Fibre plants keep full bobbins on castored carts and push them by hand between winders, stores and packing. The aisles are narrow, and a cart that tips costs a shift's yarn. The plants want a low self-driving vehicle that slides under a cart from the side, lifts it off its castors, carries it away and sets it down. It must move in any direction and turn on the spot. Slower sideways travel is acceptable.

The buyer is an automation integrator who orders fleets and keeps them running for years. Cost matters as for any mid-priced production machine: downtime hurts more than purchase price, but costly one-off parts are unwelcome.

The plants are indoors, warm and full of lint, with worn concrete floors. People walk in the same aisles, so the vehicle must see all round, stop safely, and not trap a hand as the load comes down. A raised cart must stay up if power or a drive part fails. Charging needs no hands.

The maker builds industrial vehicles. It has its own assembly hall and regular suppliers for casting, moulding, sheet metal, machining, printing, welding, coating, wiring and electronics.

| Target | Value |
|---|---|
| Volume | 200 a year |
| Load | 300 kg, centre within 50 mm of the middle, up to 750 mm above the floor |
| Speed, laden | 1.2 m/s lengthwise, at least 0.4 m/s sideways |
| Plan size over everything | at most 600 x 960 mm |
| Cart underside (given) | 365 to 370 mm above the floor; pass under with 15 mm spare |
| Lift | castors at least 30 mm clear, within 5 s |
| Floor | all wheels carry when it is 15 mm out of plane; 20 mm free under the body |
| Work per charge | 8 h shift with normal waits; site chargers are 48 V |
| Own mass | at most 160 kg, for the service hoist |
| Standard | ISO 3691-4 |

---

**What the tall cart does to a low vehicle**

I assume 130 kg for the vehicle, so 430 kg stands on the floor laden, or 4.2 kN. The height of the load is the hard part. With its centre 50 mm off to one side it makes 300 x 9.81 x 0.05 = 147 N m of roll. A sideways ramp of 0.6 m/s2 adds 300 x 0.6 x 0.75 = 135 N m. The wheels must therefore stand as wide as the body allows, and sideways ramps must be gentler than the 1 m/s2 used lengthwise.

The cart's underside fixes the height. A pad top at 345 mm leaves 20 to 25 mm, so a 60 mm stroke raises the castors by 35 to 40 mm.

**Moving sideways without four drives**

Two fixed drive wheels are the cheapest layout, but they cannot slide sideways. The vehicle would have to turn in the aisle and sweep a circle of nearly a metre. Mecanum wheels can slide, but they need four drives, and their small rollers collect lint.

I choose two steered drive wheels on one diagonal and two castors on the other. Steering of ±120 degrees, with reversing, covers every direction.

**Keeping four wheels down**

On a rigid frame, a worn floor would unload a drive wheel. One rocking axle cures that, but the other axle then takes all 282 N m of roll. Over the 308 mm from drive wheel to castor, that removes 916 N from a castor that carries about 990 N.

So both axles rock, and an equaliser beam links them so that they can only rock against each other. Each axle takes half the roll, and the castor loses about 460 N. Two degrees each way follows a floor (145 + 163) x 2 x tan 2° = 21.5 mm out of plane.

Each pivot lies nearer its drive wheel, which gives that wheel 163/308 of the axle's load, about 1.1 kN. The rocker is a 10 mm S235 plate. If a drive wheel leaves the floor, its castor carries about 2.1 kN. With the castor trailing outward, that gives 2,100 x 164 / 2,930 = 118 MPa at the lug screws.

Rubber buffers end the travel when the vehicle is empty. They are too soft for a laden one, so a milled steel stop reaches over each rocker's drive end. The other way, one rubber buffer alone would end the travel, and laden that is too soft as well. So a second steel stop reaches over each rocker's castor end from the side, where it takes 2,100 x 183 / 179 = 2.1 kN.

**A drive that can swing inside the skirt**

The end skirt's inner face lies 163 mm from the steering axis. A 140 mm servo on the outside of the fork would reach 190 mm. I sink it through the fork and the 150 x 50 mm wheel into a hub gearbox, and its tail then swings on 128 mm.

- **Drive:** 430 kg at 1 m/s2, with some rolling drag, needs about 257 N per drive wheel, or 19 N m. The 1.27 N m servo and 20:1 gearbox are rated at 22 N m.
- **Grip:** with the load 50 mm off in the worst direction, the lighter drive wheel keeps about 620 N in that ramp, so it needs a friction of about 0.4.
- **Steering:** scrubbing on the spot takes roughly 0.8 x 1,600 x 0.05 / 4 = 16 N m. The 10 N m gear motor gives 50 N m through 20 and 100 teeth; I rate it at 40 N m, at 90 degrees a second.
- **Bearing:** a crossed roller bearing, 55 x 120 x 15 mm and 29.5 kN static, carries the unit. Its open middle passes the motor cables.

The fork is milled 6061 and the gears are hobbed 42CrMo4. The TPU tread is moulded over a grooved and knurled steel hub.

**Cables that must not twist**

Two 7 mm cables rise through the steering hub to a drum that turns with the unit, then roll in a U inside a fixed fence. At 120 degrees the drum pays out 53 x 2.09 = 111 mm, and the U moves half of that. A slip ring would have to carry motor current and encoder signals in lint. The drum is sintered PA12, because a mould for its curved guide would not pay at 400 pieces a year.

**Lifting in very little height**

A scissor with 500 mm arms, folded to 60 mm, needs 3.1 kN / tan 7° = 25 kN to start. Four Tr20 x 4 screws push straight up instead, and one steel-cord belt keeps them level.

The gear motor gives 11 N m at 300 rpm. At 95% for the belt and 40% for the screws, that is 2π x 11 x 0.38 / 0.004, or about 6.6 kN, at 20 mm/s. I rate the lift at 6 kN, against 3.1 kN needed. The screws' lead angle is 4 degrees, so at rest they hold the load without belt or brake while their friction is above tan 4° x cos 15° = 0.07; the 40% assumes 0.10.

A bronze nut that wears through would still drop its corner, so a safety nut backs up each one. The height for it comes from the working nut, which is 21 mm long instead of the usual 44. At 1.5 kN, a quarter of the rated lift, its thread bears 1,500 / (π x 18 x 2 x 21 / 4) = 2.5 MPa, which is little for greased bronze. The safety nut sits on top of the lift frame, and the same four screws hold both. Its thread has 1.2 mm of play, so it neither carries nor wears until the working nut gives way, and then catches the frame within 1 mm. At each service the frame's play on its screws is measured; at 0.4 mm the working nuts are changed.

Four hardened posts guide an aluminium lift frame. The plate under it and the deck are aluminium too, so they grow together when warm. Four stainless columns carry the deck through felt wipers that keep lint out. With the deck screws out, their threads take eye bolts for the hoist.

**A body made from flat blanks**

At 200 a year, press tools and castings do not pay back. The frame is laser-cut S235: a 5 mm base, 4 mm walls and an 8 mm top ring, welded, then tapped and powder coated. Skirts and covers are 2 and 1.5 mm sheet with rolled corners. Front and rear share the walls, rockers and trays, turned half round.

A groove 32 mm high runs round the body. Two safety scanners on opposite corners look out through it and together see all round.

**Power, stopping and trapped hands**

A shift at a mean of 150 W takes 1,200 Wh. The 48 V, 30 Ah pack holds 1,440 Wh, of which I count on 1,200 Wh, and charges through two contacts at the rear.

Scanners, bumpers and stop buttons act through a safety controller. It ramps the drives down, then removes torque and closes the brakes. A contact mat under the deck's edge guards the closing gap. The deck descends with limited torque, at 5 mm/s over the last 25 mm.

Motors, gearboxes, bearings, castors, lead screws, battery and electronics are bought, except for the two I/O boards.

**Building it and getting back in**

1. Weld and coat the frame, then hang the equaliser with its links.
2. Build each steer-drive unit, screw it to its rocker and lower both axles in. Fit castors, link screws, drums and cable loops, and only then the steel stops over the castor ends: the rear one would bar the way to a link screw.
3. Build the lift on its plate. Wind each safety nut down onto the lift frame and on until it binds, then turn it back by 20 degrees and on to the next holes. Tighten the nuts once the screws have centred them, then shim the plate to the frame.
4. Fit battery, sensors, trays and harness, and last the covers and deck.

The battery slides out behind a door; two screws hold the door, and four hold the pack. At full steer one way, a drive wheel drops out through the base plate.

**Check against the brief**

| Target | Verdict |
|---|---|
| 300 kg, off centre and high | Met by calculation; I estimate at least 400 N on every wheel in normal ramps, to be tested |
| 1.2 m/s; 0.4 m/s sideways | Met: 1.2 and 0.5 m/s; at top speed the servo runs 2% over its rated speed |
| 600 x 960 mm | Met: 536 over the stop buttons, 872 over the bumpers |
| 15 mm spare under the cart | Met: 20 mm at the lowest cart |
| 30 mm clear in 5 s | Met: 35 mm at the highest cart; 3 s for the full stroke, plus ramps |
| Floor 15 mm out of plane; 20 mm free | Met: 21 mm, and 25 mm under the body; beside their treads, the drive wheels' hubs run 14 mm above the floor, and the buyer must say whether the 20 mm applies there; if so, larger wheels are needed |
| 8 h at 48 V | Not shown: an estimated mean of 150 W with waits takes all 1,200 Wh that I count on, and steady work at 170 W gives about 7 h; the mean has to be measured over a shift, and a larger pack fitted if it is higher |
| 160 kg | Met on an estimate of 130 kg, to be weighed |
| Load stays up; no trapped hand | First met if power fails: the brake holds 13 N m, and the load needs 3,100 x 0.004 / 2π = 2 N m. Not shown if gearbox or belt fails: greased threads may creep when shaken, which is to be tested; if they do, each screw needs a brake. A safety nut catches the load within 1 mm if a bronze nut fails; second to be tested |
| ISO 3691-4 | To be tested |
| All-round sight, safe stop, charging without hands | Provided for, except a safe stop when the supply fails on the move, which is missed for want of a buffered supply; all to be tested |
| 200 a year | The processes suit it, as only the tread needs a mould; assembly hours and suppliers' capacity have to be worked out |
| Cost | Not costed; parts and labour must be priced before release |
| Warm, full of lint; years of running | Not shown: the heat under the closed covers and the life of the wearing parts have to be worked out, and the sealing against lint tested |

These weak spots stay open:

- The deck cannot be lowered by hand, so a dead vehicle stays under its cart. The lift needs a hand drive, with a release for its brake, that can be reached there.
- If the supply fails on the move, the brakes give 2 x 26 / 0.075 / 430 = 1.6 m/s2. Sideways under a tall cart, the lighter drive wheel may then skid. A buffered supply must keep safety controller, drivers and brakes fed until the normal ramp has ended; its size and its place have to be worked out.
- Dusty or oily floors with a friction below 0.4 get gentler ramps, and scanner fields lengthened to match; both are set from a braking test in each plant, before the first cart is carried there.
- The stop buttons stand 28 mm out on each side, where they can be reached but also knocked. They need guards that leave the heads free to press.

**What holds up release and start**

The model that follows has no buffered supply, hand drive or button guards yet, and these hold up its release. The braking test holds up only the start in each plant.

design.py (build123d, millimetres) builds the pieces and their assembly, and ends with product, the parts list, where each made piece names the folder of its shop programs. Its other words: bodies: what moves as one, the first standing still; joins: how the copies of a body hold; joints: a tree, each at 0 in the pose drawn; stops: copies that meet at the end of a range; loops: pins that close a linkage; couples: gears, screws, belts and cables; rolls: how it runs on the floor; cables: drawn only; order: each copy with the way it comes from, and how far; show: about six seconds of the product at work; along: threaded on before the wire is fixed; carries: the load of its use; yearly: how many are made in a year; spec: the ratings, loads, sizes and flows of such a product; drives: what moves each axis; tools: tool points with their payload; tolerances: datums, sizes and fits that matter, by piece. Part 1 of 5:

FILE: design.py
"""Slim omnidirectional under-ride lifting AGV: two steered drive wheels and two castors on linked rockers, and a four-screw lift."""
import math
from functools import cache

from build123d import *


# ---- Body. The display end (-y) is the front; the rear is the front turned half round, wherever it can be.
WIDTH, LENGTH, CORNER = 480, 860, 50
CLEARANCE = 25
SKIRT_BOTTOM, SKIRT_TOP, SKIRT_T = 26, 150, 2
GROOVE_TOP, GROOVE_DEPTH = 182, 45
COVER_TOP, COVER_T, COVER_FLANGE = 325, 1.5, 18
SEAM = 1
EDGE_BREAK, DECK_BREAK, SMALL_HOLE = 0.3, 0.5, 25  # cut edges that a hand meets are broken, but for those of small holes
BUMPER_H, BUMPER_T, BUMPER_LEAD_X = 20, 6, 98
BUMPER_Z = SKIRT_BOTTOM + BUMPER_H / 2
DECK_Z, DECK_T, DECK_INSET = 332, 10, 5
DECK_SWITCH_W, DECK_SWITCH_T, DECK_LEAD_AT = 24, 3, (165, -416)  # the lead is at the rear
PAD_W, PAD_L, PAD_T, PAD_CORNER, PAD_HOLE = 400, 590, 3, 6, 19
GRIP_Y, GRIP_W, GRIP_H = 314, 90, 12
PANEL_W, PANEL_H, PANEL_Z, PAN_DEPTH = 245, 92, 264, 14
DISPLAY_X, DISPLAY_W, DISPLAY_H, DISPLAY_T = 16, 108, 76, 10
BUTTON_X, BUTTON_PITCH, KEY_X, PANEL_HOLE = 95, 43, -61, 22.3
CAMERA_W, CAMERA_H, CAMERA_Z = 72, 40, 286
EYE_X, EYE_Z = 10, 213
STOP_Y, STOP_Z, STOP_RISE = 335, 297, 28
LAMP_Z, LAMP_H, LAMP_LEG, LENS_T, LENS_LAP = 250, 19, 12, 3, 7
SLOT_W, SLOT_H, SLOT_Z, FRONT_SLOT_X, REAR_SLOT_X = 26, 48, 75, 32, 65
CHARGE_W, CHARGE_H, CHARGE_Z = 84, 56, 91
NOTCH_RUN, NOTCH_SLOPE, NOTCH_Z = 100, 32, 122
ANTENNA_AT, CART_SENSOR_AT = (-219, -50), (184, -370)
SCANNER_AT, SCANNER_D, SCANNER_Z, SCANNER_H = (197, -387), 72, 105, 74

# ---- Frame
BASE_W, BASE_L, BASE_T, BASE_BEND = 448, 850, 5, 7
BASE_TOP = CLEARANCE + BASE_T
DOOR_Y, DOOR_LAP, DOOR_LEAD_Y, SKIRT_LEAD_Y = 130, 18, 80, 176
TAB_Y, TAB_W, TAB_TOP, SKIRT_SCREW_Z = (DOOR_Y, 334), (64, 28), 68, 57
WALL_X, WALL_Y, WALL_T, WALL_CORNER, WALL_CUT = WIDTH / 2 - GROOVE_DEPTH, LENGTH / 2 - GROOVE_DEPTH, 4, 36, 80
WALL_IN = WALL_X - WALL_T
BLISTER_X, BLISTER_HALF, GEAR_ROOM = 222, 36, 81
WHEEL_ROOM, WHEEL_GAP, WHEEL_WAY = 79, 90, 140
RING_T = 8
RING_TOP = GROOVE_TOP + RING_T
ARCH_TOP = SKIRT_TOP - SKIRT_T
BAY_X, BAY_Y, RIB_Y, RIB_T, RIB_H = 188, 136, 160, 5, 45
BATTERY_L, BATTERY_W, BATTERY_H, BATTERY_BAY, BATTERY_PLATE_T = 356, 134, 102, 68, 3
BATTERY_SCREW_Z, BATTERY_LUG_Y, BATTERY_PLATE_HOLES = 59, 56, (83, 16)
HANDLE_H, HANDLE_FOOT, PLUG_Z, PLUG_W, PLUG_H, PLUG_T, WALL_SLOT_Y = 36, 8, 110, 44, 42, 34, 100
SENSOR_Y, SENSOR_DEPTH, SENSOR_SCREW = 409, 20, 17
SOUNDER_AT, SOUNDER_HOLES, SOUND_HOLE = (125, -104), 48, 5.5
CONVERTER_AT, CONVERTER_W, CONVERTER_L, CONVERTER_H, CONVERTER_FOOT = (49, -240), 86, 191, 40, 11
RISER_SLOT, RISER_SLOT_SIZE, CABLE_SLOT = (76, -369), (76, 14), (50, 14)
COVER_SCREW_X, COVER_SCREW_Y, LID_SCREW_X = 231, (30, 295), 230
ROLL_ROOM = 45  # the covers have no flange so far either side of a corner, where the roll runs
LID_SCREWS = [(s * LID_SCREW_X, -y) for s in (-1, 1) for y in (105, 255)] + [(s * 120, 10 - LENGTH / 2) for s in (-1, 1)]

# ---- Axles
# Each axle is a rocker. An equaliser links their left ends, so that they only rock against each other: the wheels follow a warped floor,
# but the body cannot roll, and it stands on all four wheels. Each pivot lies nearer its drive wheel than its castor, which puts more weight on the drive wheel.
# All four wheels stand as far out as the skirt lets them swing: at rest, 300 kg may lie 170 off the middle before one lifts.
# Rated load: 300 kg, with its centre within 50 of the deck's middle and at most 750 above the floor.
# Laden, it runs at 1.2 m/s with ramps of 1 m/s2 along its length, and at 0.5 m/s with 0.6 m/s2 in any other direction:
# no wheel then falls under 400 N, and the drive wheels need a friction of 0.4. Above 0.1 m/s the drivers give no more than the rated torque.
STEER_AT, CASTOR_AT = (-140, -265), (168, -250)
AXLE_T, AXLE_X, AXLE_Y, AXLE_HALF = 10, 184, -258, 96
AXLE_TOP = RING_TOP + AXLE_T
PIVOT_X, PIVOT_Z, PIVOT_D, BLOCK_TOP, LUG_TOP, PIVOT_W, PIVOT_SCREW_X = 5, 213, 16, 228, 226, 58, 19.5
BLOCK_T, BLOCK_Y, LUG_T, LUG_Y = 20, 110, 24, 84
PIN_COLLAR_D, PIN_COLLAR_T, PIN_JOURNAL = 22, 2.8, 20
ROCK = 2
BUFFER_AT, BUFFER_H, STOP_PAD_T = (176, -171), 15, 6
ROCK_STOP_AT, ROCK_STOP_W, ROCK_STOP_H, ROCK_STOP_NOSE, ROCK_STOP_GAP = (-110, AXLE_Y - BLOCK_Y), 40, 25, 12, 4.8  # a steel stop over each rocker's drive end
ROCK_STOP_HOLES, ROCK_STOP_SINK = [(s * 10, 0) for s in (-1, 1)], 8
CASTOR_STOP_AT, CASTOR_STOP_NOSE, CASTOR_STOP_GAP = (203, -250), 18, 6.3  # and one over its castor end, from the side
LINK_X, LINK_Y, LINK_Z, LINK_L, LINK_LUG_T = -175, 185, 209, 82, 12
ROD_END_D, ROD_END_T, ROD_BALL_D, ROD_BALL_W = 24, 9, 15.88, 12  # rod end M8, ISO 12240-4 series K
EQUALISER_Y = round(LINK_Y * PIVOT_X / -LINK_X)  # its arms are in the ratio of the rockers' arms
EQUALISER_Z, EQUALISER_T, EQUALISER_END_H, EQUALISER_BOSS = 112, 15, 24, 18
EQUALISER_PLATE_T, EQUALISER_SEAT, EQUALISER_JOURNAL, EQUALISER_HEAD_D, EQUALISER_HEAD_T = 12, 12, 17.6, 26, 3
CASTOR_D, CASTOR_W, CASTOR_H, CASTOR_TRAIL, CASTOR_HOLES = 80, 32, 110, 20, 60
RISER_W, RISER_L, RISER_WALL, RISER_LEAN = 100, 82, 6, 35

# ---- Steer-drive unit
# The servo is sunk through fork and wheel into the spindle of its gearbox, so that its tail swings on a radius of 128.
WHEEL_D, WHEEL_W, HUB_D, BELL_D, DISH_D, WEB_Z, WEB_T, WHEEL_PILOT, WHEEL_PCD = 150, 50, 134, 122, 112, -33, 8, 70, 98
RIM_GROOVE_Z, RIM_GROOVE_W, RIM_GROOVE_DEPTH = (-13, 13), 5, 2
FORK_Z, FORK_T, FORK_W, FORK_SCREWS, FORK_DOWEL = 28, 22, 100, (-32, -18, 18, 32), 43
CABLE_WAY_W, CHANNEL_H, FORK_NOTCH, CABLE_WAY_R = 22, 8, 16, 7
GUARD_T, GUARD_W, GUARD_X, GUARD_SCREWS = 3, 80, (-32, 27), [(0, -34), (0, 34)]
SERVO_SQUARE, SERVO_PILOT, SERVO_PCD, SERVO_SHAFT, SERVO_L, SERVO_Z = 60, 50, 70, 14, 140, -15
SERVO_WAY, SERVO_WAY_R, SERVO_SOCKET_Z = 62, 5, 68
SPINDLE_D, SPINDLE_SEAT, CASE_D, NOSE_Z, GEARBOX_PCD, DRIVE_RATIO = 90, 3, 110, -71, 76, 20
MODULE, GEAR_TEETH, PINION_TEETH, BACKLASH = 1.5, 100, 20, 0.1
CENTRES = MODULE * (GEAR_TEETH + PINION_TEETH) / 2
GEAR_Z, GEAR_H, GEAR_FACE, GEAR_BODY, GEAR_BORE, GEAR_SEAT, GEAR_RELIEF = 160, 23, 15, 134, 52, 12, 92
PINION_Z, PINION_H, PINION_BORE, PINION_KEY = 167, 18, 10, 3
SLEW_D, SLEW_OD, SLEW_B, SLEW_PITCH, SLEW_INNER_PCD, SLEW_OUTER_PCD = 55, 120, 15, 85, 65, 105
SLEW_Z = GEAR_Z + GEAR_SEAT
SLEW_HUB_D, SLEW_HUB_BORE, SLEW_HUB_T, SLEW_HUB_SPIGOT, SLEW_HUB_PILOT = 76, 44, 3, 7, 50
INNER_SINK_D, INNER_SINK = 9.5, 5.2
STEER_POCKET, STEER_PILOT, STEER_PCD, STEER_MOTOR_ANGLE = 4, 26, 34, 4 * 360 / GEAR_TEETH
STEER_RANGE, DOG_R, DOG_ANGLE, DOG_GAP = 120, 67, 180, 9.5
HOME_ANGLE, HOME_GAP, HOME_MARK_D, HOME_MARK_DEPTH = -5, 1.5, 8, 4

# ---- Cable loop of the steering
# The drive's two drag-chain cables are not twisted. They turn with the unit as far as a drum above the rocker, wind on it at 7.5 diameters,
# and roll in a U between the legs of a fence: 120 degrees of steer pay out 111 of cable, and move the U by half of that.
MOTOR_CABLE, MOTOR_CABLE_Y, BEND = 7, 3.75, 3.2  # a cable that lies still is bent to so many diameters
DRUM_R, DRUM_FLANGE_R, DRUM_FLOOR, DRUM_GROOVE, DRUM_WALL, DRUM_LIP, DRUM_END = 53, 57.5, 5, 14.5, 3, 1.5, 72
DRUM_POST_R, DRUM_POST_ANGLES, DRUM_POST_H, DRUM_TIE_ANGLE = 16, (135, 215, 295), 40, 50
FENCE_R, FENCE_L, FENCE_H, FENCE_T, FENCE_TABS, FENCE_TAB_W, FENCE_FOOT = 59, 200, 17, 1.5, (55, 188), 14, 18
FENCE_TIES, FENCE_NOTCH, LOOP_X = (72, 80), 1.5, 140

# ---- Lift
# The lead screws are Tr20 x 4, ISO 2904: at a lead angle of 4 degrees they hold the load without belt or brake.
# The idlers have the least diameter on which the back of a steel-cord HTD 5M belt may run.
STROKE, LEAD = 60, 4
LIFT_PLATE_W, LIFT_PLATE_L, LIFT_PLATE_T = 440, 268, 10
SHIM_W, SHIM_L, SHIM_T = 30, 35, 1
LIFT_Z = RING_TOP + SHIM_T
LIFT_PLATE_TOP = LIFT_Z + LIFT_PLATE_T
SCREW_AT, POST_AT, COLUMN_AT, LIFT_BOLT_AT = (150, 103), (195, 52), (180, 150), (205, 112)
HOUSING_D, HOUSING_H, HOUSING_SPIGOT, HOUSING_PILOT, HOUSING_PCD = 62, 17, 4, 42, 51
THRUST_D, THRUST_OD, THRUST_B = 15, 32, 18
SHOULDER_Z = LIFT_Z + HOUSING_SPIGOT
SHOULDER_D, SHOULDER_H, RELIEF_D, THREAD_START = 21, 6, 15.5, 11
LIFT_FRAME_Z, LIFT_FRAME_T, LIFT_FRAME_W = 218, 12, 440
LIFT_FRAME_TOP = LIFT_FRAME_Z + LIFT_FRAME_T
LIFT_WINDOW = (224, 196)
SCREW_D, SCREW_TOP, NUT_D, NUT_L, NUT_FLANGE, NUT_FLANGE_T, NUT_PCD, NUT_HOLE = 20, 321, 32, 21, 58, 10, 47, 7
SAFETY_NUT_L, SAFETY_NUT_FLANGE_T, SAFETY_NUT_BORE = 22, 6, 20.5
POST_D, POST_SINK, POST_TOP, BUSH_D, BUSH_L, BUSH_FLANGE_T, BUSH_PCD, RING_H = 16, 5, 313, 28, 37, 6, 38, 4
COLUMN_D, WIPER_D, WIPER_BORE, WIPER_T, RING_BORE, STOP_WASHER_T = 25, 44, 23, 3, POST_D - 0.5, 5
COLUMN_FLATS, COLUMN_SINK = 19, 3
BELT_PITCH, BELT_W, BELT_Z, BELT_BACK, BELT_LAND, PULLEY_TEETH = 5, 15, 151, 1.2, 0.57, 30
PULLEY_Z, PULLEY_H, PULLEY_R = BELT_Z - 3, 24, PULLEY_TEETH * BELT_PITCH / (2 * math.pi)
SPACER_D, SPACER_H = 22, SHOULDER_Z - THRUST_B - PULLEY_Z - PULLEY_H
LIFT_MOTOR_AT, LIFT_SERVO_L, IDLER_AT, IDLER_D = (0, 62), 119, (53, 35), 60
LIMIT_AT, LIMIT_T = (-88, 72), 3
LIFT_DRIVER_AT, CONTACTOR_AT, FUSE_AT, RETURN_AT, PLATE_SLOT = (-72, -38), (57, -36), (96, -8), (47, 76), (81, -78)
FUSE_BLOCK_AT, PRECHARGE_AT, RESISTOR_AT = (86, 66), (57, 12), (-146, 0)
BRIDGE_X, BRIDGE_LEG_X, BRIDGE_Y, BRIDGE_TOP, BRIDGE_T, BRIDGE_FOOT = 120, 56, (-140, -96), 299, 2, 20
BRIDGE_TIE_X, BRIDGE_TIE_Y, BRIDGE_TIE_W = (-92, -11), -122, 34

# ---- Trays
TRAY_Z, TRAY_T, TRAY_X, TRAY_Y = 230, 4, 212, (-358, -174)
TRAY_TOP = TRAY_Z + TRAY_T
TRAY_POSTS = [(x, y) for x in (-203, 203) for y in (-350, -182)]
HARNESS_X, HARNESS_T, HARNESS_H, HARNESS_FOOT, TIE_Y, TIE_Z = -222, 2, 62, 14, 142, (245, 290)
TRAY_WINDOW = [(-120, -198), (191, -198), (191, -321), (7, -321), (7, -276), (-120, -276)]
DRIVER_AT, DRIVER_HOLES = [(-167, -227), (-167, -305)], [(-37, -31), (37, 31)]
CONTROLLER_AT, CONTROLLER_HOLES = (112, -262), (150, 140)
RAIL_X, RAIL_Y, RAIL_Z, RAIL_L, RAIL_H = 84, -195, 271, 216, 7.5
RAIL_BRACKET_T, RAIL_BRACKET_H, RAIL_FOOT_Y = 3, 57, -180
SAFETY_X, SAFETY_MODULES, SAFETY_MODULE_W, SAFETY_H, SAFETY_DEPTH = 99, 8, 22.5, 99, 115
SWITCH_X, SWITCH_W, SWITCH_H, SWITCH_DEPTH = -2, 20, 81, 65
BREAKER_X, BREAKER_W, BREAKER_H, BREAKER_DEPTH = -18, 12, 80, 70
BOARD_AT, BOARD_W, BOARD_L, BOARD_T, BOARD_CORNER, BOARD_HOLES, BOARD_RISE = (-56, -316), 120, 76, 1.6, 3, (112, 68), 10
BOARD_PLUGS = {"bus in": (-40, 30), "bus out": (-24, 30), "home": (-8, 30), "sounder": (6, 30),
               "left lamp": (-44, -30), "panel": (2, -30), "cart sensor": (21, -30), "right lamp": (36, -30)}

PITCH = {3: 0.5, 4: 0.7, 5: 0.8, 6: 1, 8: 1.25, 10: 1.5}
CLEAR = {3: 3.4, 4: 4.5, 5: 5.5, 6: 6.6, 8: 9, 10: 11}
LOW = (Align.CENTER, Align.CENTER, Align.MIN)
HIGH = (Align.CENTER, Align.CENTER, Align.MAX)
HALF_TURN, FLIP = Rot(0, 0, 180), Rot(180, 0, 0)


# ---- Patterns and features that many pieces use
def polar(r, angle, at=(0, 0)):
    return at[0] + r * math.cos(math.radians(angle)), at[1] + r * math.sin(math.radians(angle))


def circle_of(pcd, count, start=0, at=(0, 0)):
    return [polar(pcd / 2, start + 360 * k / count, at) for k in range(count)]


def four(x, y, at=(0, 0)):
    return [(at[0] + a * x, at[1] + b * y) for a, b in ((1, -1), (1, 1), (-1, 1), (-1, -1))]


def moved(points, at):
    return [(x + at[0], y + at[1]) for x, y in points]


def both_ends(points):
    return points + [(-x, -y) for x, y in points]


def front(x, y, z):
    """A place on an upright face that looks to the front: x to the right, y up, z outward."""
    return Location(Plane((x, y, z), x_dir=(1, 0, 0), z_dir=(0, -1, 0)))


def side(sign, x, y, z):
    """The same on a face that looks to the right (1) or to the left (-1)."""
    return Location(Plane((sign * x, y, z), x_dir=(0, sign, 0), z_dir=(sign, 0, 0)))


def round_at(points, d, z0, z1, mode=Mode.ADD):
    with Locations(*[(x, y, z0) for x, y in points]):
        Cylinder(d / 2, z1 - z0, align=LOW, mode=mode)


def boss(d, z0, z1):
    round_at([(0, 0)], d, z0, z1)


def bore(d, z0, z1, points=((0, 0),)):
    round_at(points, d, z0, z1, Mode.SUBTRACT)


def block(x0, x1, y0, y1, z0, z1, mode=Mode.ADD):
    with Locations(((x0 + x1) / 2, (y0 + y1) / 2, (z0 + z1) / 2)):
        Box(abs(x1 - x0), abs(y1 - y0), abs(z1 - z0), mode=mode)


def holes(places, d, depth):
    """Holes that go in from each place, against its z."""
    with Locations(*places):
        Cylinder(d / 2, depth, align=HIGH, mode=Mode.SUBTRACT)


def blind_threads(places, d, depth):
    holes(places, d, depth)
    holes(places, d - PITCH[d], depth + 3 * PITCH[d])


def circles(points, d):
    with Locations(*points):
        Circle(d / 2, mode=Mode.SUBTRACT)


def window(x0, x1, y0, y1, r, mode=Mode.SUBTRACT):
    with Locations(((x0 + x1) / 2, (y0 + y1) / 2)):
        RectangleRounded(abs(x1 - x0), abs(y1 - y0), r, mode=mode)


def outline(points, r=0):
    """A polygon, with round corners if r is given."""
    with BuildSketch() as sketch:
        with BuildLine():
            FilletPolyline(*points, radius=r, close=True) if r else Polyline(*points, close=True)
        make_face()
    return sketch.sketch


def cut_through(place, sketch, depth):
    extrude(place * sketch, amount=depth, dir=-Plane(place).z_dir, mode=Mode.SUBTRACT)


def arc(centre, r, start, end):
    ThreePointArc(*[polar(r, a, centre) for a in (start, (start + end) / 2, end)])


def opening(w, h, r):
    with BuildSketch() as sketch:
        RectangleRounded(w, h, r)
    return sketch.sketch


def slot(length, width, angle=0):
    with BuildSketch() as sketch:
        SlotOverall(length, width, rotation=angle)
    return sketch.sketch


def angle_section(a, b, t, r):
    """A bent strip's section: outer corner at the origin, legs a along x and b along y, inner radius r."""
    with BuildSketch() as sketch:
        Polygon((0, 0), (a, 0), (a, t), (t, t), (t, b), (0, b), align=None)
        fillet(sketch.vertices().sort_by_distance((t, t, 0))[0], r)
        fillet(sketch.vertices().sort_by_distance((0, 0, 0))[0], r + t)
    return sketch.sketch


def flange(corner, leg_a, leg_b, section, length):
    """A length of that section, centred on corner, with its legs along the two directions."""
    normal = Vector(leg_a).cross(Vector(leg_b))
    plane = Plane(Vector(corner) - normal * (length / 2), x_dir=leg_a, z_dir=normal)
    extrude(plane * section, amount=length, dir=normal)


def body_outline(inset, mode=Mode.ADD):
    RectangleRounded(WIDTH - 2 * inset, LENGTH - 2 * inset, CORNER - inset, mode=mode)


def half_band(inset, t, seam_y=0):
    """The front part of a band round the body, as far as its seams."""
    with BuildSketch() as band:
        body_outline(inset)
        body_outline(inset + t, Mode.SUBTRACT)
        with Locations((0, -seam_y - SEAM / 2)):
            Rectangle(2 * WIDTH, LENGTH, align=(Align.CENTER, Align.MIN), mode=Mode.SUBTRACT)
    return band.sketch


def break_edges(piece, t, size, small_hole=SMALL_HOLE):
    """Chamfers the cut edges of a sheet t thick, on both of its faces. A size of 0 leaves the piece as the laser cuts it."""
    cut, broad = set(), set()
    for face in piece.faces():
        (cut if face.area < t / 2 * sum(e.length for e in face.edges()) else broad).update(face.edges())
    if size:
        chamfer([e for e in piece.edges() if e in cut and e in broad and not (e.is_closed and e.length < math.pi * small_hole)], size)


def turned(profile):
    """Revolves a half section of (radius, z) about z."""
    revolve(Plane.XZ * outline(profile), Axis.Z)


def gear_outline(teeth):
    """Involute teeth of 20 degrees, the first centred on x."""
    pitch_r = MODULE * teeth / 2
    base_r, root_r, tip_r = pitch_r * math.cos(math.radians(20)), pitch_r - 1.25 * MODULE, pitch_r + MODULE
    involute = lambda r: math.tan(a := math.acos(min(base_r / r, 1))) - a
    half = lambda r: math.degrees((math.pi * MODULE / 2 - BACKLASH) / (2 * pitch_r) + involute(pitch_r) - involute(r))
    foot_r = root_r + 0.3 * MODULE
    root = half(foot_r) + math.degrees(0.25 * MODULE / root_r)
    edges = []
    for k in range(teeth):
        mid = 360 * k / teeth
        for way in (-1, 1):
            edges.append(Edge.make_line(polar(root_r, mid + way * root), polar(foot_r, mid + way * half(foot_r))))
            edges.append(Edge.make_three_point_arc(*[polar(r, mid + way * half(r)) for r in (foot_r, pitch_r, tip_r)]))
        edges.append(Edge.make_three_point_arc(*[polar(tip_r, mid + way * half(tip_r)) for way in (-1, 0, 1)]))
        edges.append(Edge.make_three_point_arc(*[polar(root_r, mid + a) for a in (root, 180 / teeth, 360 / teeth - root)]))
    return Face(Wire(edges))


# ---- Welded frame
SCANNER_WALL = Location(Plane((WALL_X - WALL_CUT / 2, WALL_CUT / 2 - WALL_Y, 0), x_dir=(1, 1, 0), z_dir=(1, -1, 0)))
SCANNER_REACH = (SCANNER_AT[0] - SCANNER_AT[1] - WALL_X - WALL_Y + WALL_CUT) / math.sqrt(2)
SCANNER_SCREWS = [(x, 140) for x in (-43, 43)]
SKIRT_SCREWS = [side(s, WIDTH / 2, -y, SKIRT_SCREW_Z) for s in (-1, 1) for y in (DOOR_Y + DOOR_LAP, TAB_Y[1])]
DOOR_SCREWS = [side(1, WIDTH / 2, s * (DOOR_Y - DOOR_LAP), SKIRT_SCREW_Z) for s in (-1, 1)]
COVER_SCREWS = [(s * COVER_SCREW_X, -y) for s in (-1, 1) for y in COVER_SCREW_Y]
BLOCK_SCREWS = four(PIVOT_SCREW_X, BLOCK_Y, (PIVOT_X, AXLE_Y))
ROCK_STOP_SCREWS = moved(ROCK_STOP_HOLES, ROCK_STOP_AT)
CASTOR_STOP_SCREWS = moved([(y, x) for x, y in ROCK_STOP_HOLES], CASTOR_STOP_AT)
CONVERTER_SCREWS = four(CONVERTER_W / 2 - 10, (CONVERTER_L + CONVERTER_FOOT) / 2)
BRIDGE_SCREWS = [(s * (BRIDGE_X + BRIDGE_LEG_X) / 2, BRIDGE_Y[0] - BRIDGE_FOOT / 2) for s in (-1, 1)]


@cache
def make_base_plate(edge_break=EDGE_BREAK):
    with BuildPart() as plate:
        with BuildSketch():
            RectangleRounded(BASE_W, BASE_L, CORNER - 10)
            with Locations(Pos(*STEER_AT), HALF_TURN * Pos(*STEER_AT)):  # the drive wheels swing in open notches
                Circle(WHEEL_ROOM, mode=Mode.SUBTRACT)
                window(-WIDTH / 2, 0, -WHEEL_GAP / 2, WHEEL_GAP / 2, 6)
                with Locations(Rot(0, 0, 180 - STEER_RANGE)):  # steered to the end of its range, a wheel slides off its gearbox and drops out
                    Rectangle(WHEEL_ROOM, 2 * WHEEL_ROOM, align=(Align.MIN, Align.CENTER), mode=Mode.SUBTRACT)
                    window(0, WHEEL_WAY, -WHEEL_ROOM, WHEEL_ROOM, 6)
            with Locations(*both_ends([(CASTOR_AT[0] + 40, CASTOR_AT[1])])):  # the castors swing in open notches
                SlotOverall(220, 140, mode=Mode.SUBTRACT)
            circles([SOUNDER_AT, *circle_of(28, 8, at=SOUNDER_AT)], SOUND_HOLE)
            circles(four(SOUNDER_HOLES / 2, SOUNDER_HOLES / 2, SOUNDER_AT) + [(-x, -y) for x, y in moved(CONVERTER_SCREWS, CONVERTER_AT)], 4)
        extrude(amount=BASE_T)
        tab = angle_section(20, TAB_TOP - CLEARANCE, BASE_T, BASE_BEND)
        for s in (-1, 1):
            for y, w in zip(TAB_Y, TAB_W):  # tabs for the skirts and doors
                for end in (-1, 1):
                    flange((s * (WIDTH / 2 - SKIRT_T), end * y, 0), (-s, 0, 0), (0, 0, 1), tab, w)
        holes([Pos(0, 0, -CLEARANCE) * end * at for end in (Location(), HALF_TURN) for at in SKIRT_SCREWS + DOOR_SCREWS], 5, 10)
        break_edges(plate, BASE_T, edge_break, small_hole=SOUND_HOLE - 0.2)  # the sound holes too
        if edge_break:  # the M4 threads are countersunk where they open on the underside
            chamfer([e for e in plate.edges().filter_by(GeomType.CIRCLE).group_by(Axis.Z)[0] if abs(2 * e.radius - 4) < 0.01], edge_break)
    return plate.part


def blister(out):
    """The corners, from the rear on, where the wall steps out round the steering gear: of its inner face (0) or its outer (WALL_T)."""
    y, half, step = STEER_AT[1], BLISTER_HALF + out * math.tan(math.radians(22.5)), BLISTER_X - WALL_IN
    return [(-WALL_IN - out, y + half + step), (-BLISTER_X - out, y + half), (-BLISTER_X - out, y - half), (-WALL_IN - out, y - half - step)]


def wall_plan():
    slant = WALL_T * math.tan(math.radians(22.5))
    start = WALL_Y - WALL_CUT + 1  # meets the other wall's slant in a corner weld
    end, across = (WALL_X - 2.5, WALL_CUT - 2.5 - WALL_Y), WALL_T / math.sqrt(2)
    with BuildSketch() as plan:
        Polygon((-WALL_X, start), *blister(WALL_T), (-WALL_X, -WALL_Y), (WALL_X - WALL_CUT, -WALL_Y), end, (end[0] - across, end[1] + across),
                (WALL_X - WALL_CUT - slant, WALL_T - WALL_Y), (-WALL_IN, WALL_T - WALL_Y), *blister(0)[::-1], (-WALL_IN, start), align=None)
        for corner, r in (((-WALL_IN, WALL_T - WALL_Y), WALL_CORNER - WALL_T), ((-WALL_X, -WALL_Y), WALL_CORNER),
                          ((WALL_X - WALL_CUT - slant, WALL_T - WALL_Y), WALL_T), ((WALL_X - WALL_CUT, -WALL_Y), 2 * WALL_T),
                          *zip(blister(0) + blister(WALL_T), [k * WALL_T for k in (2, 1, 1, 2, 1, 2, 2, 1)])):
            fillet(plan.vertices().sort_by_distance((*corner, 0))[0], r)
    return plan.sketch


@cache
def make_frame_wall():
    """The left side, the front, and the slant behind the front scanner: the wall that shows in the groove."""
    with BuildPart() as wall:
        extrude(Pos(0, 0, BASE_TOP) * wall_plan(), amount=GROOVE_TOP - BASE_TOP, dir=(0, 0, 1))
        cut_through(side(-1, WALL_X, 0, BASE_TOP), opening(2 * BATTERY_BAY, 2 * BATTERY_H + 6, 2), WALL_T)  # battery window
        cut_through(side(-1, WALL_X, WALL_SLOT_Y, PLUG_Z), slot(*CABLE_SLOT, 90), WALL_T)  # for the battery's leads
        cut_through(side(-1, WALL_X, 275, BASE_TOP), opening(200, 2 * (ARCH_TOP - BASE_TOP), 5), WALL_T)  # castor arch
        cut_through(side(-1, WIDTH / 2, -254, BASE_TOP), opening(324, 196, 10), 90)  # the drive motor swings under this corner
        cut_through(front(-115, -WALL_Y, BASE_TOP), opening(220, 196, 10), 45)
        cut_through(front(195, -WALL_Y, BASE_TOP), opening(200, 140, 10), 90)
        cut_through(front(RISER_SLOT[0], -WALL_Y, 105), opening(44, 80, 8), WALL_T)  # cable window
        holes([SCANNER_WALL * Pos(*at) for at in SCANNER_SCREWS], 4, WALL_T)
        holes([side(-1, WALL_X, y, BATTERY_SCREW_Z + z) for y, z in four(*BATTERY_PLATE_HOLES)], 4, WALL_T)
    return wall.part


@cache
def make_top_ring(edge_break=EDGE_BREAK):
    """Roofs the groove and carries the axles, the lift and the covers."""
    far, cut = AXLE_HALF + 2 - AXLE_Y, WALL_X + WALL_Y - WALL_CUT - 10
    axle_bay = outline([(-BAY_X, -RIB_Y), (-BAY_X, -far), (cut - far, -far), (BAY_X, BAY_X - cut), (BAY_X, -RIB_Y)], 4)
    with BuildPart() as ring:
        with BuildSketch():
            body_outline(0)
            add([axle_bay, HALF_TURN * axle_bay], mode=Mode.SUBTRACT)
            circles(both_ends([STEER_AT]), 2 * GEAR_ROOM)
            window(-BAY_X, BAY_X, -BAY_Y, BAY_Y, 15)
            with Locations(*both_ends([RISER_SLOT])):  # cable risers
                SlotOverall(*RISER_SLOT_SIZE, mode=Mode.SUBTRACT)
            circles(both_ends(BLOCK_SCREWS + ROCK_STOP_SCREWS + CASTOR_STOP_SCREWS) + four(*LIFT_BOLT_AT), 8)
            circles(both_ends(COVER_SCREWS + TRAY_POSTS + BRIDGE_SCREWS), 5)
        extrude(amount=RING_T)
        break_edges(ring, RING_T, edge_break)
    return ring.part


def equaliser_way(z0, z1):
    """Notches both ends of a cross plate, so that it goes in either way round."""
    for s in (-1, 1):
        window(s * (-LINK_X - EQUALISER_T), s * WIDTH, z0, z1, 4)


@cache
def make_bulkhead():
    with BuildPart() as plate:
        with BuildSketch():
            Rectangle(2 * WALL_IN, BATTERY_H, align=(Align.CENTER, Align.MIN))
            with Locations(*[(x, BATTERY_H / 2) for x in (-102, 0, 102)]):
                SlotOverall(84, 50, mode=Mode.SUBTRACT)
            equaliser_way(48, 2 * BATTERY_H)
        extrude(amount=WALL_T)
    return plate.part


@cache
def make_cross_rib():
    with BuildPart() as rib:
        with BuildSketch():
            Rectangle(2 * WALL_IN, RIB_H, align=(Align.CENTER, Align.MAX))
            equaliser_way(-2 * RIB_H, -34)
        extrude(amount=RIB_T)
    return rib.part


@cache
def make_stop_pad():
    x, y = WALL_IN - BUFFER_AT[0], -BUFFER_AT[1] - RIB_Y
    with BuildPart() as pad:
        with BuildSketch():
            Polygon((-x, y), (-x, -4), (10 - x, -y), (x, -y), (x, y), align=None)
            circles([(0, 0)], 6)
        extrude(amount=STOP_PAD_T)
    return pad.part


@cache
def make_equaliser_plate():
    """Closes the top of the left battery window, and carries the equaliser's pin."""
    with BuildPart() as plate:
        with BuildSketch():
            RectangleRounded(2 * BATTERY_BAY, 2 * (BASE_TOP + BATTERY_H + 3 - EQUALISER_Z), 2)
            circles([(EQUALISER_Y, 0)], EQUALISER_SEAT)
        extrude(amount=EQUALISER_PLATE_T)
    return plate.part


@cache
def make_ledge(edge_break=EDGE_BREAK):
    """The floor of the scanner groove, from one scanner to the other."""
    x, y = WIDTH / 2 - NOTCH_RUN, LENGTH / 2 - NOTCH_RUN
    with BuildPart() as ledge:
        with BuildSketch():
            body_outline(SKIRT_T + 1)
            RectangleRounded(2 * WALL_X, 2 * WALL_Y, WALL_CORNER, mode=Mode.SUBTRACT)
            add([wall_plan(), outline(blister(WALL_T / 2))], mode=Mode.SUBTRACT)
            add(outline([(x, -LENGTH / 2), (x - 30, -WALL_Y), (0, 0), (-WALL_X, y - 30), (-WIDTH / 2, y), (-WIDTH / 2, -LENGTH / 2)]), mode=Mode.INTERSECT)
        extrude(amount=SKIRT_T)
        break_edges(ledge, SKIRT_T, edge_break)
    return ledge.part


def sensor_screws(x):
    return [(s * x, SLOT_Z + z) for s in (-1, 1) for z in (-SENSOR_SCREW, SENSOR_SCREW)]


@cache
def make_front_sensor_plate():
    with BuildPart() as plate:
        with BuildSketch():
            add(outline([(x, z) for x, z in ((-48, BASE_TOP), (48, BASE_TOP), (48, 96), (42, 102), (-42, 102), (-48, 96))]))
            circles(sensor_screws(FRONT_SLOT_X), 3)
        extrude(amount=-WALL_T)
    return plate.part


CHARGE_SCREWS, CONTACT_W, CONTACT_H, CONTACT_T, CONTACT_PITCH, CONTACT_SCREW_X = (35.5, 19), 56, 15, 5, 24, 16


@cache
def make_rear_sensor_plate():
    with BuildPart() as plate:
        with BuildSketch():
            add(outline([(-76, BASE_TOP), (76, BASE_TOP), (76, 102), (50, 122), (-50, 122), (-76, 102)]))
            circles(sensor_screws(REAR_SLOT_X), 3)
            circles(four(*CHARGE_SCREWS, (0, CHARGE_Z)), 4)
            window(-28, 28, CHARGE_Z - 24, CHARGE_Z + 24, 5)  # clears the live sleeves by 5
        extrude(amount=-WALL_T)
    return plate.part


@cache
def make_battery_plate():
    with BuildPart() as plate:
        with BuildSketch():
            RectangleRounded(2 * BATTERY_PLATE_HOLES[0] + 22, 2 * BATTERY_PLATE_HOLES[1] + 18, 6)
            circles(four(*BATTERY_PLATE_HOLES), CLEAR[4])
            circles([(-BATTERY_LUG_Y, 0), (BATTERY_LUG_Y, 0)], CLEAR[6])
        extrude(amount=BATTERY_PLATE_T)
    return plate.part


# ---- Axles
STEER_MOTOR_AT = polar(CENTRES, STEER_MOTOR_ANGLE, STEER_AT)
HOME_AT, HOME_Z = polar(DOG_R, HOME_ANGLE, STEER_AT), GEAR_Z + GEAR_H + HOME_GAP
FENCE_SCREWS = [(x, s * (FENCE_R + FENCE_FOOT - 6)) for x in FENCE_TABS for s in (-1, 1)]
STEER_STOPS = [polar(DOG_R, DOG_ANGLE + s * (STEER_RANGE + DOG_GAP), STEER_AT) for s in (-1, 1)]
LUG_SCREWS = four(PIVOT_SCREW_X, LUG_Y, (PIVOT_X, AXLE_Y))
RISER_H = RING_TOP - CASTOR_H
RISER_SHIFT = round(RISER_H * math.tan(math.radians(RISER_LEAN)))
CASTOR_SCREWS = four(CASTOR_HOLES / 2, CASTOR_HOLES / 2, CASTOR_AT)
RISER_SCREWS = moved(CASTOR_SCREWS, (-RISER_SHIFT, 0))
LINK_FACE = LINK_Y - ROD_BALL_W / 2


@cache
def make_rocker():
    """One plate serves both axles: it has the seats of the steer-drive unit, its motor and the castor's riser."""
    near, far = AXLE_Y + AXLE_HALF, AXLE_Y - AXLE_HALF
    with BuildPart() as rocker:
        with BuildSketch():
            add(outline([(-AXLE_X, near), (-AXLE_X, -300), (-130, far), (130, far), (AXLE_X, -300), (AXLE_X, near)], 6))
            for s in (-1, 1):  # the link passes whichever end is on the left
                window(s * (-LINK_X - 14), s * WIDTH, -LINK_Y - 11, 8 - LINK_Y, 5)
        extrude(amount=AXLE_T)
        bore(SLEW_HUB_PILOT, 0, AXLE_T, [STEER_AT])
        bore(CLEAR[5], 0, AXLE_T, circle_of(SLEW_INNER_PCD, 8, 22.5, STEER_AT))
        bore(INNER_SINK_D, AXLE_T - INNER_SINK, AXLE_T, circle_of(SLEW_INNER_PCD, 8, 22.5, STEER_AT))  # the cable drum turns over these heads
        bore(STEER_PILOT, 0, AXLE_T, [STEER_MOTOR_AT])
        bore(44, AXLE_T - STEER_POCKET, AXLE_T, [STEER_MOTOR_AT])
        bore(CLEAR[4], 0, AXLE_T, circle_of(STEER_PCD, 4, 45, STEER_MOTOR_AT))
        bore(5, 0, AXLE_T, STEER_STOPS)
        bore(8, 0, AXLE_T, [HOME_AT, *LUG_SCREWS])
        bore(4, 0, AXLE_T, moved(FENCE_SCREWS, STEER_AT))
        with Locations(*[(*at, AXLE_T) for at in RISER_SCREWS]):  # the cable loop slides over these
            CounterSinkHole(CLEAR[8] / 2, 9, counter_sink_angle=90)
    return rocker.part


def pivot_body(t, foot_z, top_z, d):
    """A block round the rocker's axis (y), with two sunk screws."""
    block(-PIVOT_W / 2, PIVOT_W / 2, -t / 2, t / 2, foot_z - PIVOT_Z, top_z - PIVOT_Z)
    holes([front(0, -t / 2, 0)], d, t)
    for y in (-t / 2, t / 2):  # lead-ins
        with Locations(front(0, y, 0) * Rot(0 if y > 0 else 180, 0, 0)):
            Cone(d / 2 + 0.5, d / 2, 0.5, align=LOW, mode=Mode.SUBTRACT)
    tops = [Pos(x, 0, top_z - PIVOT_Z) for x in (-PIVOT_SCREW_X, PIVOT_SCREW_X)]
    holes(tops, CLEAR[8], top_z - foot_z)
    return tops


BLOCK_SINK, LUG_SINK = 16, 10


@cache
def make_pivot_block():
    with BuildPart() as pivot:
        holes(pivot_body(BLOCK_T, RING_TOP, BLOCK_TOP, PIVOT_D), 14, BLOCK_SINK)
    return pivot.part


@cache
def make_rocker_lug():
    with BuildPart() as lug:
        holes(pivot_body(LUG_T, AXLE_TOP, LUG_TOP, PIVOT_D + 2), 14, LUG_SINK)
    return lug.part


def stop_body(nose, gap):
    """A block on the top ring, with two sunk screws; its nose reaches over the rocker's edge."""
    x, y = ROCK_STOP_W / 2, BLOCK_T / 2
    block(-x, x, -y, y + nose, 0, ROCK_STOP_H)
    block(-x, x, y, y + nose, 0, AXLE_T + gap, Mode.SUBTRACT)
    bore(CLEAR[8], 0, ROCK_STOP_H, ROCK_STOP_HOLES)
    bore(14, ROCK_STOP_H - ROCK_STOP_SINK, ROCK_STOP_H, ROCK_STOP_HOLES)


@cache
def make_rocker_stop():
    """When a castor leaves the floor, its nose takes the drive wheel's load, and keeps the cable drum off the tray."""
    with BuildPart() as stop:
        stop_body(ROCK_STOP_NOSE, ROCK_STOP_GAP)
    return stop.part


@cache
def make_castor_stop():
    """When a drive wheel leaves the floor, its nose takes the castor's load."""
    with BuildPart() as stop:
        stop_body(CASTOR_STOP_NOSE, CASTOR_STOP_GAP)
    return stop.part


@cache
def make_pivot_pin():
    """Pressed into its block up to the collar, which then lies between block and bush: it cannot work out either way."""
    seat, journal, collar, end = (PIVOT_D + 0.04) / 2, (PIVOT_D - 0.04) / 2, PIN_COLLAR_D / 2, -PIN_COLLAR_T - PIN_JOURNAL
    with BuildPart() as pin:
        turned([(0, end), (journal - 1, end), (journal, end + 1), (journal, -PIN_COLLAR_T), (collar, -PIN_COLLAR_T), (collar, 0),
                (seat, 0), (seat, BLOCK_T - 1), (seat - 1, BLOCK_T), (0, BLOCK_T)])
    return pin.part


@cache
def make_link_lug():
    """Welded on the rocker's left end; the link's screw is its origin."""
    foot = AXLE_TOP - LINK_Z
    with BuildPart() as lug:
        with BuildSketch():
            add(outline([(-9, foot), (30, foot), (30, foot + 6), (9, 9), (-6, 9), (-9, 6)]))
            circles([(0, 0)], 8)
        extrude(amount=LINK_LUG_T / 2, both=True)
    return lug.part


@cache
def make_equaliser():
    """A beam on edge, with its pivot at the origin and x to the rear."""
    eye = LINK_Z - LINK_L - EQUALISER_Z
    x0, x1, low, top = -LINK_FACE - EQUALISER_Y, LINK_FACE - EQUALISER_Y, eye - EQUALISER_END_H / 2, eye + EQUALISER_END_H / 2
    with BuildPart() as beam:
        with BuildSketch():
            add(outline([(x0, low), (-110, low), (-20, -EQUALISER_BOSS), (20, -EQUALISER_BOSS), (110, low), (x1, low), (x1, top), (x0, top)]))
            circles([(0, 0)], PIVOT_D + 2)
        extrude(amount=EQUALISER_T)
        chamfer(beam.edges().filter_by(GeomType.CIRCLE).sort_by(Axis.Z)[0], 0.5)
        blind_threads([Location(Plane((x, eye, EQUALISER_T / 2), z_dir=(x, 0, 0))) for x in (x0, x1)], 8, 16)
    return beam.part


@cache
def make_equaliser_pin():
    """Its screw draws the shoulder onto the plate; the head keeps the beam on."""
    seat, journal, head, end = (EQUALISER_SEAT - 0.03) / 2, (PIVOT_D - 0.04) / 2, EQUALISER_HEAD_D / 2, 1 - EQUALISER_PLATE_T
    top = EQUALISER_JOURNAL + EQUALISER_HEAD_T
    with BuildPart() as pin:
        turned([(0, end), (seat - 0.5, end), (seat, end + 0.5), (seat, 0), (journal, 0), (journal, EQUALISER_JOURNAL), (head, EQUALISER_JOURNAL), (head, top), (0, top)])
        blind_threads([Pos(0, 0, end) * FLIP], 8, 20)
    return pin.part


@cache
def make_castor_riser():
    """Box tube with both ends sawn on the slant: it leans out under the frame's wall, to give the castor its wide track."""
    h, x, lean = RISER_H / 2, RISER_L / 2, RISER_SHIFT / 2
    with BuildPart() as riser:
        with BuildSketch(Plane.YZ):
            RectangleRounded(RISER_W, RISER_H, 2 * RISER_WALL)
            RectangleRounded(RISER_W - 2 * RISER_WALL, RISER_H - 2 * RISER_WALL, RISER_WALL, mode=Mode.SUBTRACT)
        extrude(amount=x + lean, both=True)
        extrude(Plane.XZ * outline([(lean - x, -h), (lean + x, -h), (x - lean, h), (-x - lean, h)]), amount=RISER_W, both=True, mode=Mode.INTERSECT)
        bore(CLEAR[8], -h, 0, four(CASTOR_HOLES / 2, CASTOR_HOLES / 2, (lean, 0)))
        bore(CLEAR[8], 0, h, four(CASTOR_HOLES / 2, CASTOR_HOLES / 2, (-lean, 0)))
    return riser.part


# ---- Steer-drive unit
FORK_X, FORK_TOP = FORK_Z + FORK_T / 2, GEAR_Z - WHEEL_D / 2
FORK_SEAT = 5.5
DRUM_POSTS = [polar(DRUM_POST_R, a) for a in DRUM_POST_ANGLES]
DRUM_Z, LEAD_OUT_R = GEAR_Z + DRUM_POST_H, BEND * MOTOR_CABLE
LEAD_OUT_ANGLE = 180 - math.degrees(math.asin((LEAD_OUT_R + MOTOR_CABLE_Y) / (DRUM_R - LEAD_OUT_R)))
LEAD_OUT_AT = polar(DRUM_R - LEAD_OUT_R, LEAD_OUT_ANGLE)  # the cables rise through the hub, and run round this point onto the drum
RISE_X, GUIDE_R = LEAD_OUT_AT[0] + LEAD_OUT_R, LEAD_OUT_R - MOTOR_CABLE / 2
DRUM_TIE = Pos(*LEAD_OUT_AT, DRUM_FLOOR) * Rot(0, 0, DRUM_TIE_ANGLE) * Pos(GUIDE_R - DRUM_WALL, 0)


@cache
def make_steering_gear():
    with BuildPart() as gear:
        extrude(Pos(0, 0, GEAR_H - GEAR_FACE) * gear_outline(GEAR_TEETH), amount=GEAR_FACE, dir=(0, 0, 1))
        boss(GEAR_BODY, 0, GEAR_H - GEAR_FACE)
        r, seat = GEAR_BORE / 2, SLEW_OD / 2  # the cables pass the middle; the slewing bearing sits in the H7 recess
        section = [(0, 0), (r + 1.5, 0), (r, 1.5), (r, GEAR_SEAT - 1), (GEAR_RELIEF / 2, GEAR_SEAT - 1), (GEAR_RELIEF / 2, GEAR_SEAT),
                   (seat, GEAR_SEAT), (seat, GEAR_H - 1), (seat + 1, GEAR_H), (0, GEAR_H)]
        revolve(Plane.XZ * outline(section), Axis.Z, mode=Mode.SUBTRACT)
        bore(5, 0, GEAR_SEAT, circle_of(SLEW_OUTER_PCD, 8, 22.5))
        bore(CLEAR[6], 0, GEAR_SEAT, [(FORK_X, y) for y in FORK_SCREWS])
        bore(11, FORK_SEAT, GEAR_SEAT, [(FORK_X, y) for y in FORK_SCREWS])
        bore(4, 0, GEAR_SEAT, [(FORK_X, y) for y in (-FORK_DOWEL, FORK_DOWEL)])
        blind_threads([Pos(*polar(DOG_R, DOG_ANGLE), GEAR_H)], 5, 10)
        bore(HOME_MARK_D, GEAR_H - HOME_MARK_DEPTH, GEAR_H, [polar(DOG_R, HOME_ANGLE)])  # the home switch finds this
        block(0, GEAR_BODY, -CABLE_WAY_W / 2, CABLE_WAY_W / 2, 0, CHANNEL_H, Mode.SUBTRACT)  # the cables lie in this channel, above the guard
        bore(4, 0, GEAR_SEAT, GUARD_SCREWS)
    return gear.part


@cache
def make_steering_pinion():
    with BuildPart() as pinion:
        extrude(gear_outline(PINION_TEETH), amount=PINION_H, dir=(0, 0, 1))
        bore(PINION_BORE, 0, PINION_H)
        block(0, PINION_BORE / 2 + 1.4, -PINION_KEY / 2, PINION_KEY / 2, 0, PINION_H, Mode.SUBTRACT)  # keyway DIN 6885
    return pinion.part


@cache
def make_slewing_hub():
    r, lower, upper, top, end = SLEW_HUB_BORE / 2, (SLEW_D - 0.04) / 2, (SLEW_HUB_PILOT - 0.04) / 2, SLEW_HUB_T, SLEW_HUB_SPIGOT
    with BuildPart() as hub:
        turned([(r + 1.5, -end), (lower - 0.7, -end), (lower, 0.7 - end), (lower, 0), (SLEW_HUB_D / 2, 0), (SLEW_HUB_D / 2, top), (upper, top),
                (upper, top + end - 0.7), (upper - 0.7, top + end), (r + 1.5, top + end), (r, top + end - 1.5), (r, 1.5 - end)])
        bore(CLEAR[5], 0, top, circle_of(SLEW_INNER_PCD, 8))
    return hub.part


@cache
def make_fork():
    """Carries the gearbox's spindle in an H7 recess; the 60 mm servo passes through its window."""
    with BuildPart() as fork:
        with BuildSketch():
            Circle(FORK_W / 2)
            Rectangle(FORK_W, FORK_TOP, align=(Align.CENTER, Align.MIN))
            window(-CABLE_WAY_W / 2, CABLE_WAY_W / 2, FORK_TOP - FORK_NOTCH, FORK_TOP + FORK_NOTCH, CABLE_WAY_R)  # the cables' plugs pass here
            RectangleRounded(SERVO_WAY, SERVO_WAY, SERVO_WAY_R, mode=Mode.SUBTRACT)
            circles(circle_of(GEARBOX_PCD, 4), CLEAR[6])
        extrude(amount=FORK_T)
        bore(SPINDLE_D, 0, SPINDLE_SEAT)
        chamfer([e for e in fork.edges().filter_by(GeomType.CIRCLE).group_by(Axis.Z)[0] if abs(e.radius - SPINDLE_D / 2) < 0.01], 0.5)
        top = lambda x: Location(Plane((x, FORK_TOP, FORK_T / 2), z_dir=(0, 1, 0)))
        blind_threads([top(x) for x in FORK_SCREWS], 6, 17)
        holes([top(-FORK_DOWEL), top(FORK_DOWEL)], 4, 10)
    return fork.part

@cache
def make_cable_guard():
    """Shuts the gear's bore and channel off from the tread, and carries the posts of the cable drum."""
    with BuildPart() as guard:
        with BuildSketch():
            window(*GUARD_X, -GUARD_W / 2, GUARD_W / 2, 10, Mode.ADD)
            circles(GUARD_SCREWS, CLEAR[4])
            circles(DRUM_POSTS, 5)
        extrude(amount=GUARD_T)
    return guard.part


@cache
def make_cable_drum():
    """Its wall begins as the guide that the cables are tied to, and runs on as the barrel; they are laid in from above."""
    barrel, start, end, top = DRUM_R - MOTOR_CABLE / 2, 20, 360 + DRUM_END, DRUM_FLOOR + DRUM_GROOVE
    with BuildPart() as drum:
        boss(SLEW_HUB_BORE, 0, 1)
        boss(2 * DRUM_FLANGE_R, 1, DRUM_FLOOR)
        with BuildSketch(Plane.XY.offset(DRUM_FLOOR)):  # wall
            with BuildLine():
                for t in (0, DRUM_WALL):
                    arc(LEAD_OUT_AT, GUIDE_R - t, start, LEAD_OUT_ANGLE)
                    arc((0, 0), barrel - t, LEAD_OUT_ANGLE, end)
                Line(polar(GUIDE_R, start, LEAD_OUT_AT), polar(GUIDE_R - DRUM_WALL, start, LEAD_OUT_AT))
                Line(polar(barrel, end), polar(barrel - DRUM_WALL, end))
            make_face()
        extrude(amount=DRUM_GROOVE, dir=(0, 0, 1))
        with BuildSketch(Plane.XY.offset(top)):  # upper flange
            Circle(DRUM_FLANGE_R)
            Circle(barrel - DRUM_WALL, mode=Mode.SUBTRACT)
            add(outline([(0, 0), polar(2 * DRUM_R, DRUM_END), polar(2 * DRUM_R, LEAD_OUT_ANGLE + 5)]), mode=Mode.SUBTRACT)
        extrude(amount=DRUM_LIP, dir=(0, 0, 1))
        cut_through(Pos(RISE_X, 10, DRUM_FLOOR), opening(18, 36, 4), DRUM_FLOOR)  # passes the plugs
        cut_through(DRUM_TIE * Pos((DRUM_WALL + MOTOR_CABLE) / 2, 0), opening(20, 4.6, 1), 1.6)  # for the tie
        bore(CLEAR[5], 0, DRUM_FLOOR, DRUM_POSTS)
        bore(18, 0, DRUM_FLOOR, [polar(34, a) for a in range(165, 400, 38)])
    return drum.part


@cache
def make_loop_fence():
    """Keeps the cables on their drum while it pays out, and the loop in its shape."""
    t, w = FENCE_T, FENCE_TAB_W
    with BuildPart() as fence:
        with BuildSketch():
            with Locations((FENCE_L, 0)):
                SlotCenterToCenter(2 * FENCE_L, 2 * (FENCE_R + t))
                SlotCenterToCenter(2 * FENCE_L, 2 * FENCE_R, mode=Mode.SUBTRACT)
                Rectangle(2 * FENCE_L, 2 * FENCE_L, align=(Align.MIN, Align.CENTER), mode=Mode.SUBTRACT)
        extrude(amount=FENCE_H)
        for x in FENCE_TABS:  # feet with their reliefs
            block(x - w / 2 - t, x + w / 2 + t, -2 * FENCE_R, 2 * FENCE_R, 0, 3 * t, Mode.SUBTRACT)
            for s in (-1, 1):
                flange((x, s * FENCE_R, 0), (0, s, 0), (0, 0, 1), angle_section(FENCE_FOOT, 4 * t, t, t), w)
        for x in FENCE_TIES:
            block(x - 2.2, x + 2.2, 0, 2 * FENCE_R, 0, FENCE_NOTCH, Mode.SUBTRACT)
        bore(CLEAR[4], 0, t, FENCE_SCREWS)
    return fence.part


def rim_line():
    """The face between hub and tread, upward: two grooves hold the tread against side force."""
    r, floor, w = HUB_D / 2, HUB_D / 2 - RIM_GROOVE_DEPTH, RIM_GROOVE_W / 2
    return [(r, -WHEEL_W / 2), *[p for z in RIM_GROOVE_Z for p in ((r, z - w), (floor, z - w), (floor, z + w), (r, z + w))], (r, WHEEL_W / 2)]


@cache
def make_wheel_hub():
    """A bell over the gearbox's case. The whole rim is knurled, phosphated and primed with a bonding agent for the tread."""
    bell, dish, pilot, w, back = BELL_D / 2, DISH_D / 2, WHEEL_PILOT / 2, WHEEL_W / 2, WEB_Z - WEB_T
    with BuildPart() as hub:
        turned([(pilot, back), (bell - 1, back), (bell, back + 1), (bell, -w), *rim_line(), (dish + 1, w), (dish, w - 1), (dish, WEB_Z), (pilot + 0.5, WEB_Z), (pilot, WEB_Z - 0.5)])
        bore(CLEAR[5], back, WEB_Z, circle_of(WHEEL_PCD, 8, 22.5))
        bore(6, back, WEB_Z, circle_of(WHEEL_PCD, 2))  # jacking holes
    return hub.part


@cache
def make_tread():
    r, w = WHEEL_D / 2, WHEEL_W / 2
    with BuildPart() as tread:
        turned([(r - 3, -w), (r - 0.4, 3 - w), (r, 0), (r - 0.4, w - 3), (r - 3, w), *rim_line()[::-1]])
    return tread.part


# ---- Lift
SCREWS, POSTS, COLUMNS = four(*SCREW_AT), four(*POST_AT), four(*COLUMN_AT)
IDLERS = [IDLER_AT, (-IDLER_AT[0], IDLER_AT[1])]
LIMIT_SCREWS = [(x, -22) for x in (-10, 10)]
CONTACTOR_HOLES, FUSE_HOLES, RETURN_HOLES = [(0, -26), (0, 26)], [(0, -36), (0, 36)], [(0, -15), (0, 15)]
FUSE_BLOCK_HOLES, PRECHARGE_HOLES, RESISTOR_HOLES = [(0, -25), (0, 25)], [(-16, 0), (16, 0)], [(0, -50), (0, 50)]
POWER_SCREWS = [p for pattern, at in ((CONTACTOR_HOLES, CONTACTOR_AT), (FUSE_HOLES, FUSE_AT), (RETURN_HOLES, RETURN_AT), (FUSE_BLOCK_HOLES, FUSE_BLOCK_AT),
                                      (PRECHARGE_HOLES, PRECHARGE_AT), (RESISTOR_HOLES, RESISTOR_AT)) for p in moved(pattern, at)]
NUT_SCREWS = [p for at in SCREWS for p in circle_of(NUT_PCD, 4, 45, at)]
LIFT_MOTOR_HOLES = circle_of(SERVO_PCD, 4, 45)


@cache
def make_lift_plate():
    with BuildPart() as plate:
        with BuildSketch():
            RectangleRounded(LIFT_PLATE_W, LIFT_PLATE_L, 10)
            circles(SCREWS, 28)
            circles([LIFT_MOTOR_AT], SERVO_PILOT)
            with Locations(PLATE_SLOT):  # for the battery's leads
                SlotOverall(*CABLE_SLOT, mode=Mode.SUBTRACT)
            circles([IDLERS[0]], 10.5)
            with Locations(IDLERS[1]):  # the belt is tensioned in this slot
                SlotOverall(26, 10.5, rotation=90, mode=Mode.SUBTRACT)
            window(124, 168, -58, 58, 12)
            window(-22, 22, -110, 10, 12)
            circles(four(*LIFT_BOLT_AT), CLEAR[8])
            circles([p for at in SCREWS for p in circle_of(HOUSING_PCD, 4, 0, at)] + moved(LIFT_MOTOR_HOLES, LIFT_MOTOR_AT) + moved(LIMIT_SCREWS, LIMIT_AT), 5)
            circles(moved([(-y, x) for x, y in DRIVER_HOLES], LIFT_DRIVER_AT) + POWER_SCREWS, 4)
        extrude(amount=LIFT_PLATE_T)
        bore(HOUSING_PILOT, 0, HOUSING_SPIGOT + 0.3, SCREWS)
        bore(POST_D, LIFT_PLATE_T - POST_SINK, LIFT_PLATE_T, POSTS)
        with Locations(*[Pos(*at) * FLIP for at in POSTS]):
            CounterSinkHole(CLEAR[6] / 2, 6.8, counter_sink_angle=90)
    return plate.part


@cache
def make_bearing_housing():
    r, pilot, seat, floor = HOUSING_D / 2, (HOUSING_PILOT - 0.04) / 2, THRUST_OD / 2, HOUSING_SPIGOT - THRUST_B
    with BuildPart() as housing:
        turned([(13.5, -HOUSING_H), (r - 0.5, -HOUSING_H), (r, 0.5 - HOUSING_H), (r, 0), (pilot, 0), (pilot, HOUSING_SPIGOT - 0.7), (pilot - 0.7, HOUSING_SPIGOT),
                (seat + 0.7, HOUSING_SPIGOT), (seat, HOUSING_SPIGOT - 0.7), (seat, floor), (13.5, floor)])
        bore(CLEAR[5], -HOUSING_H, 0, circle_of(HOUSING_PCD, 4))
    return housing.part
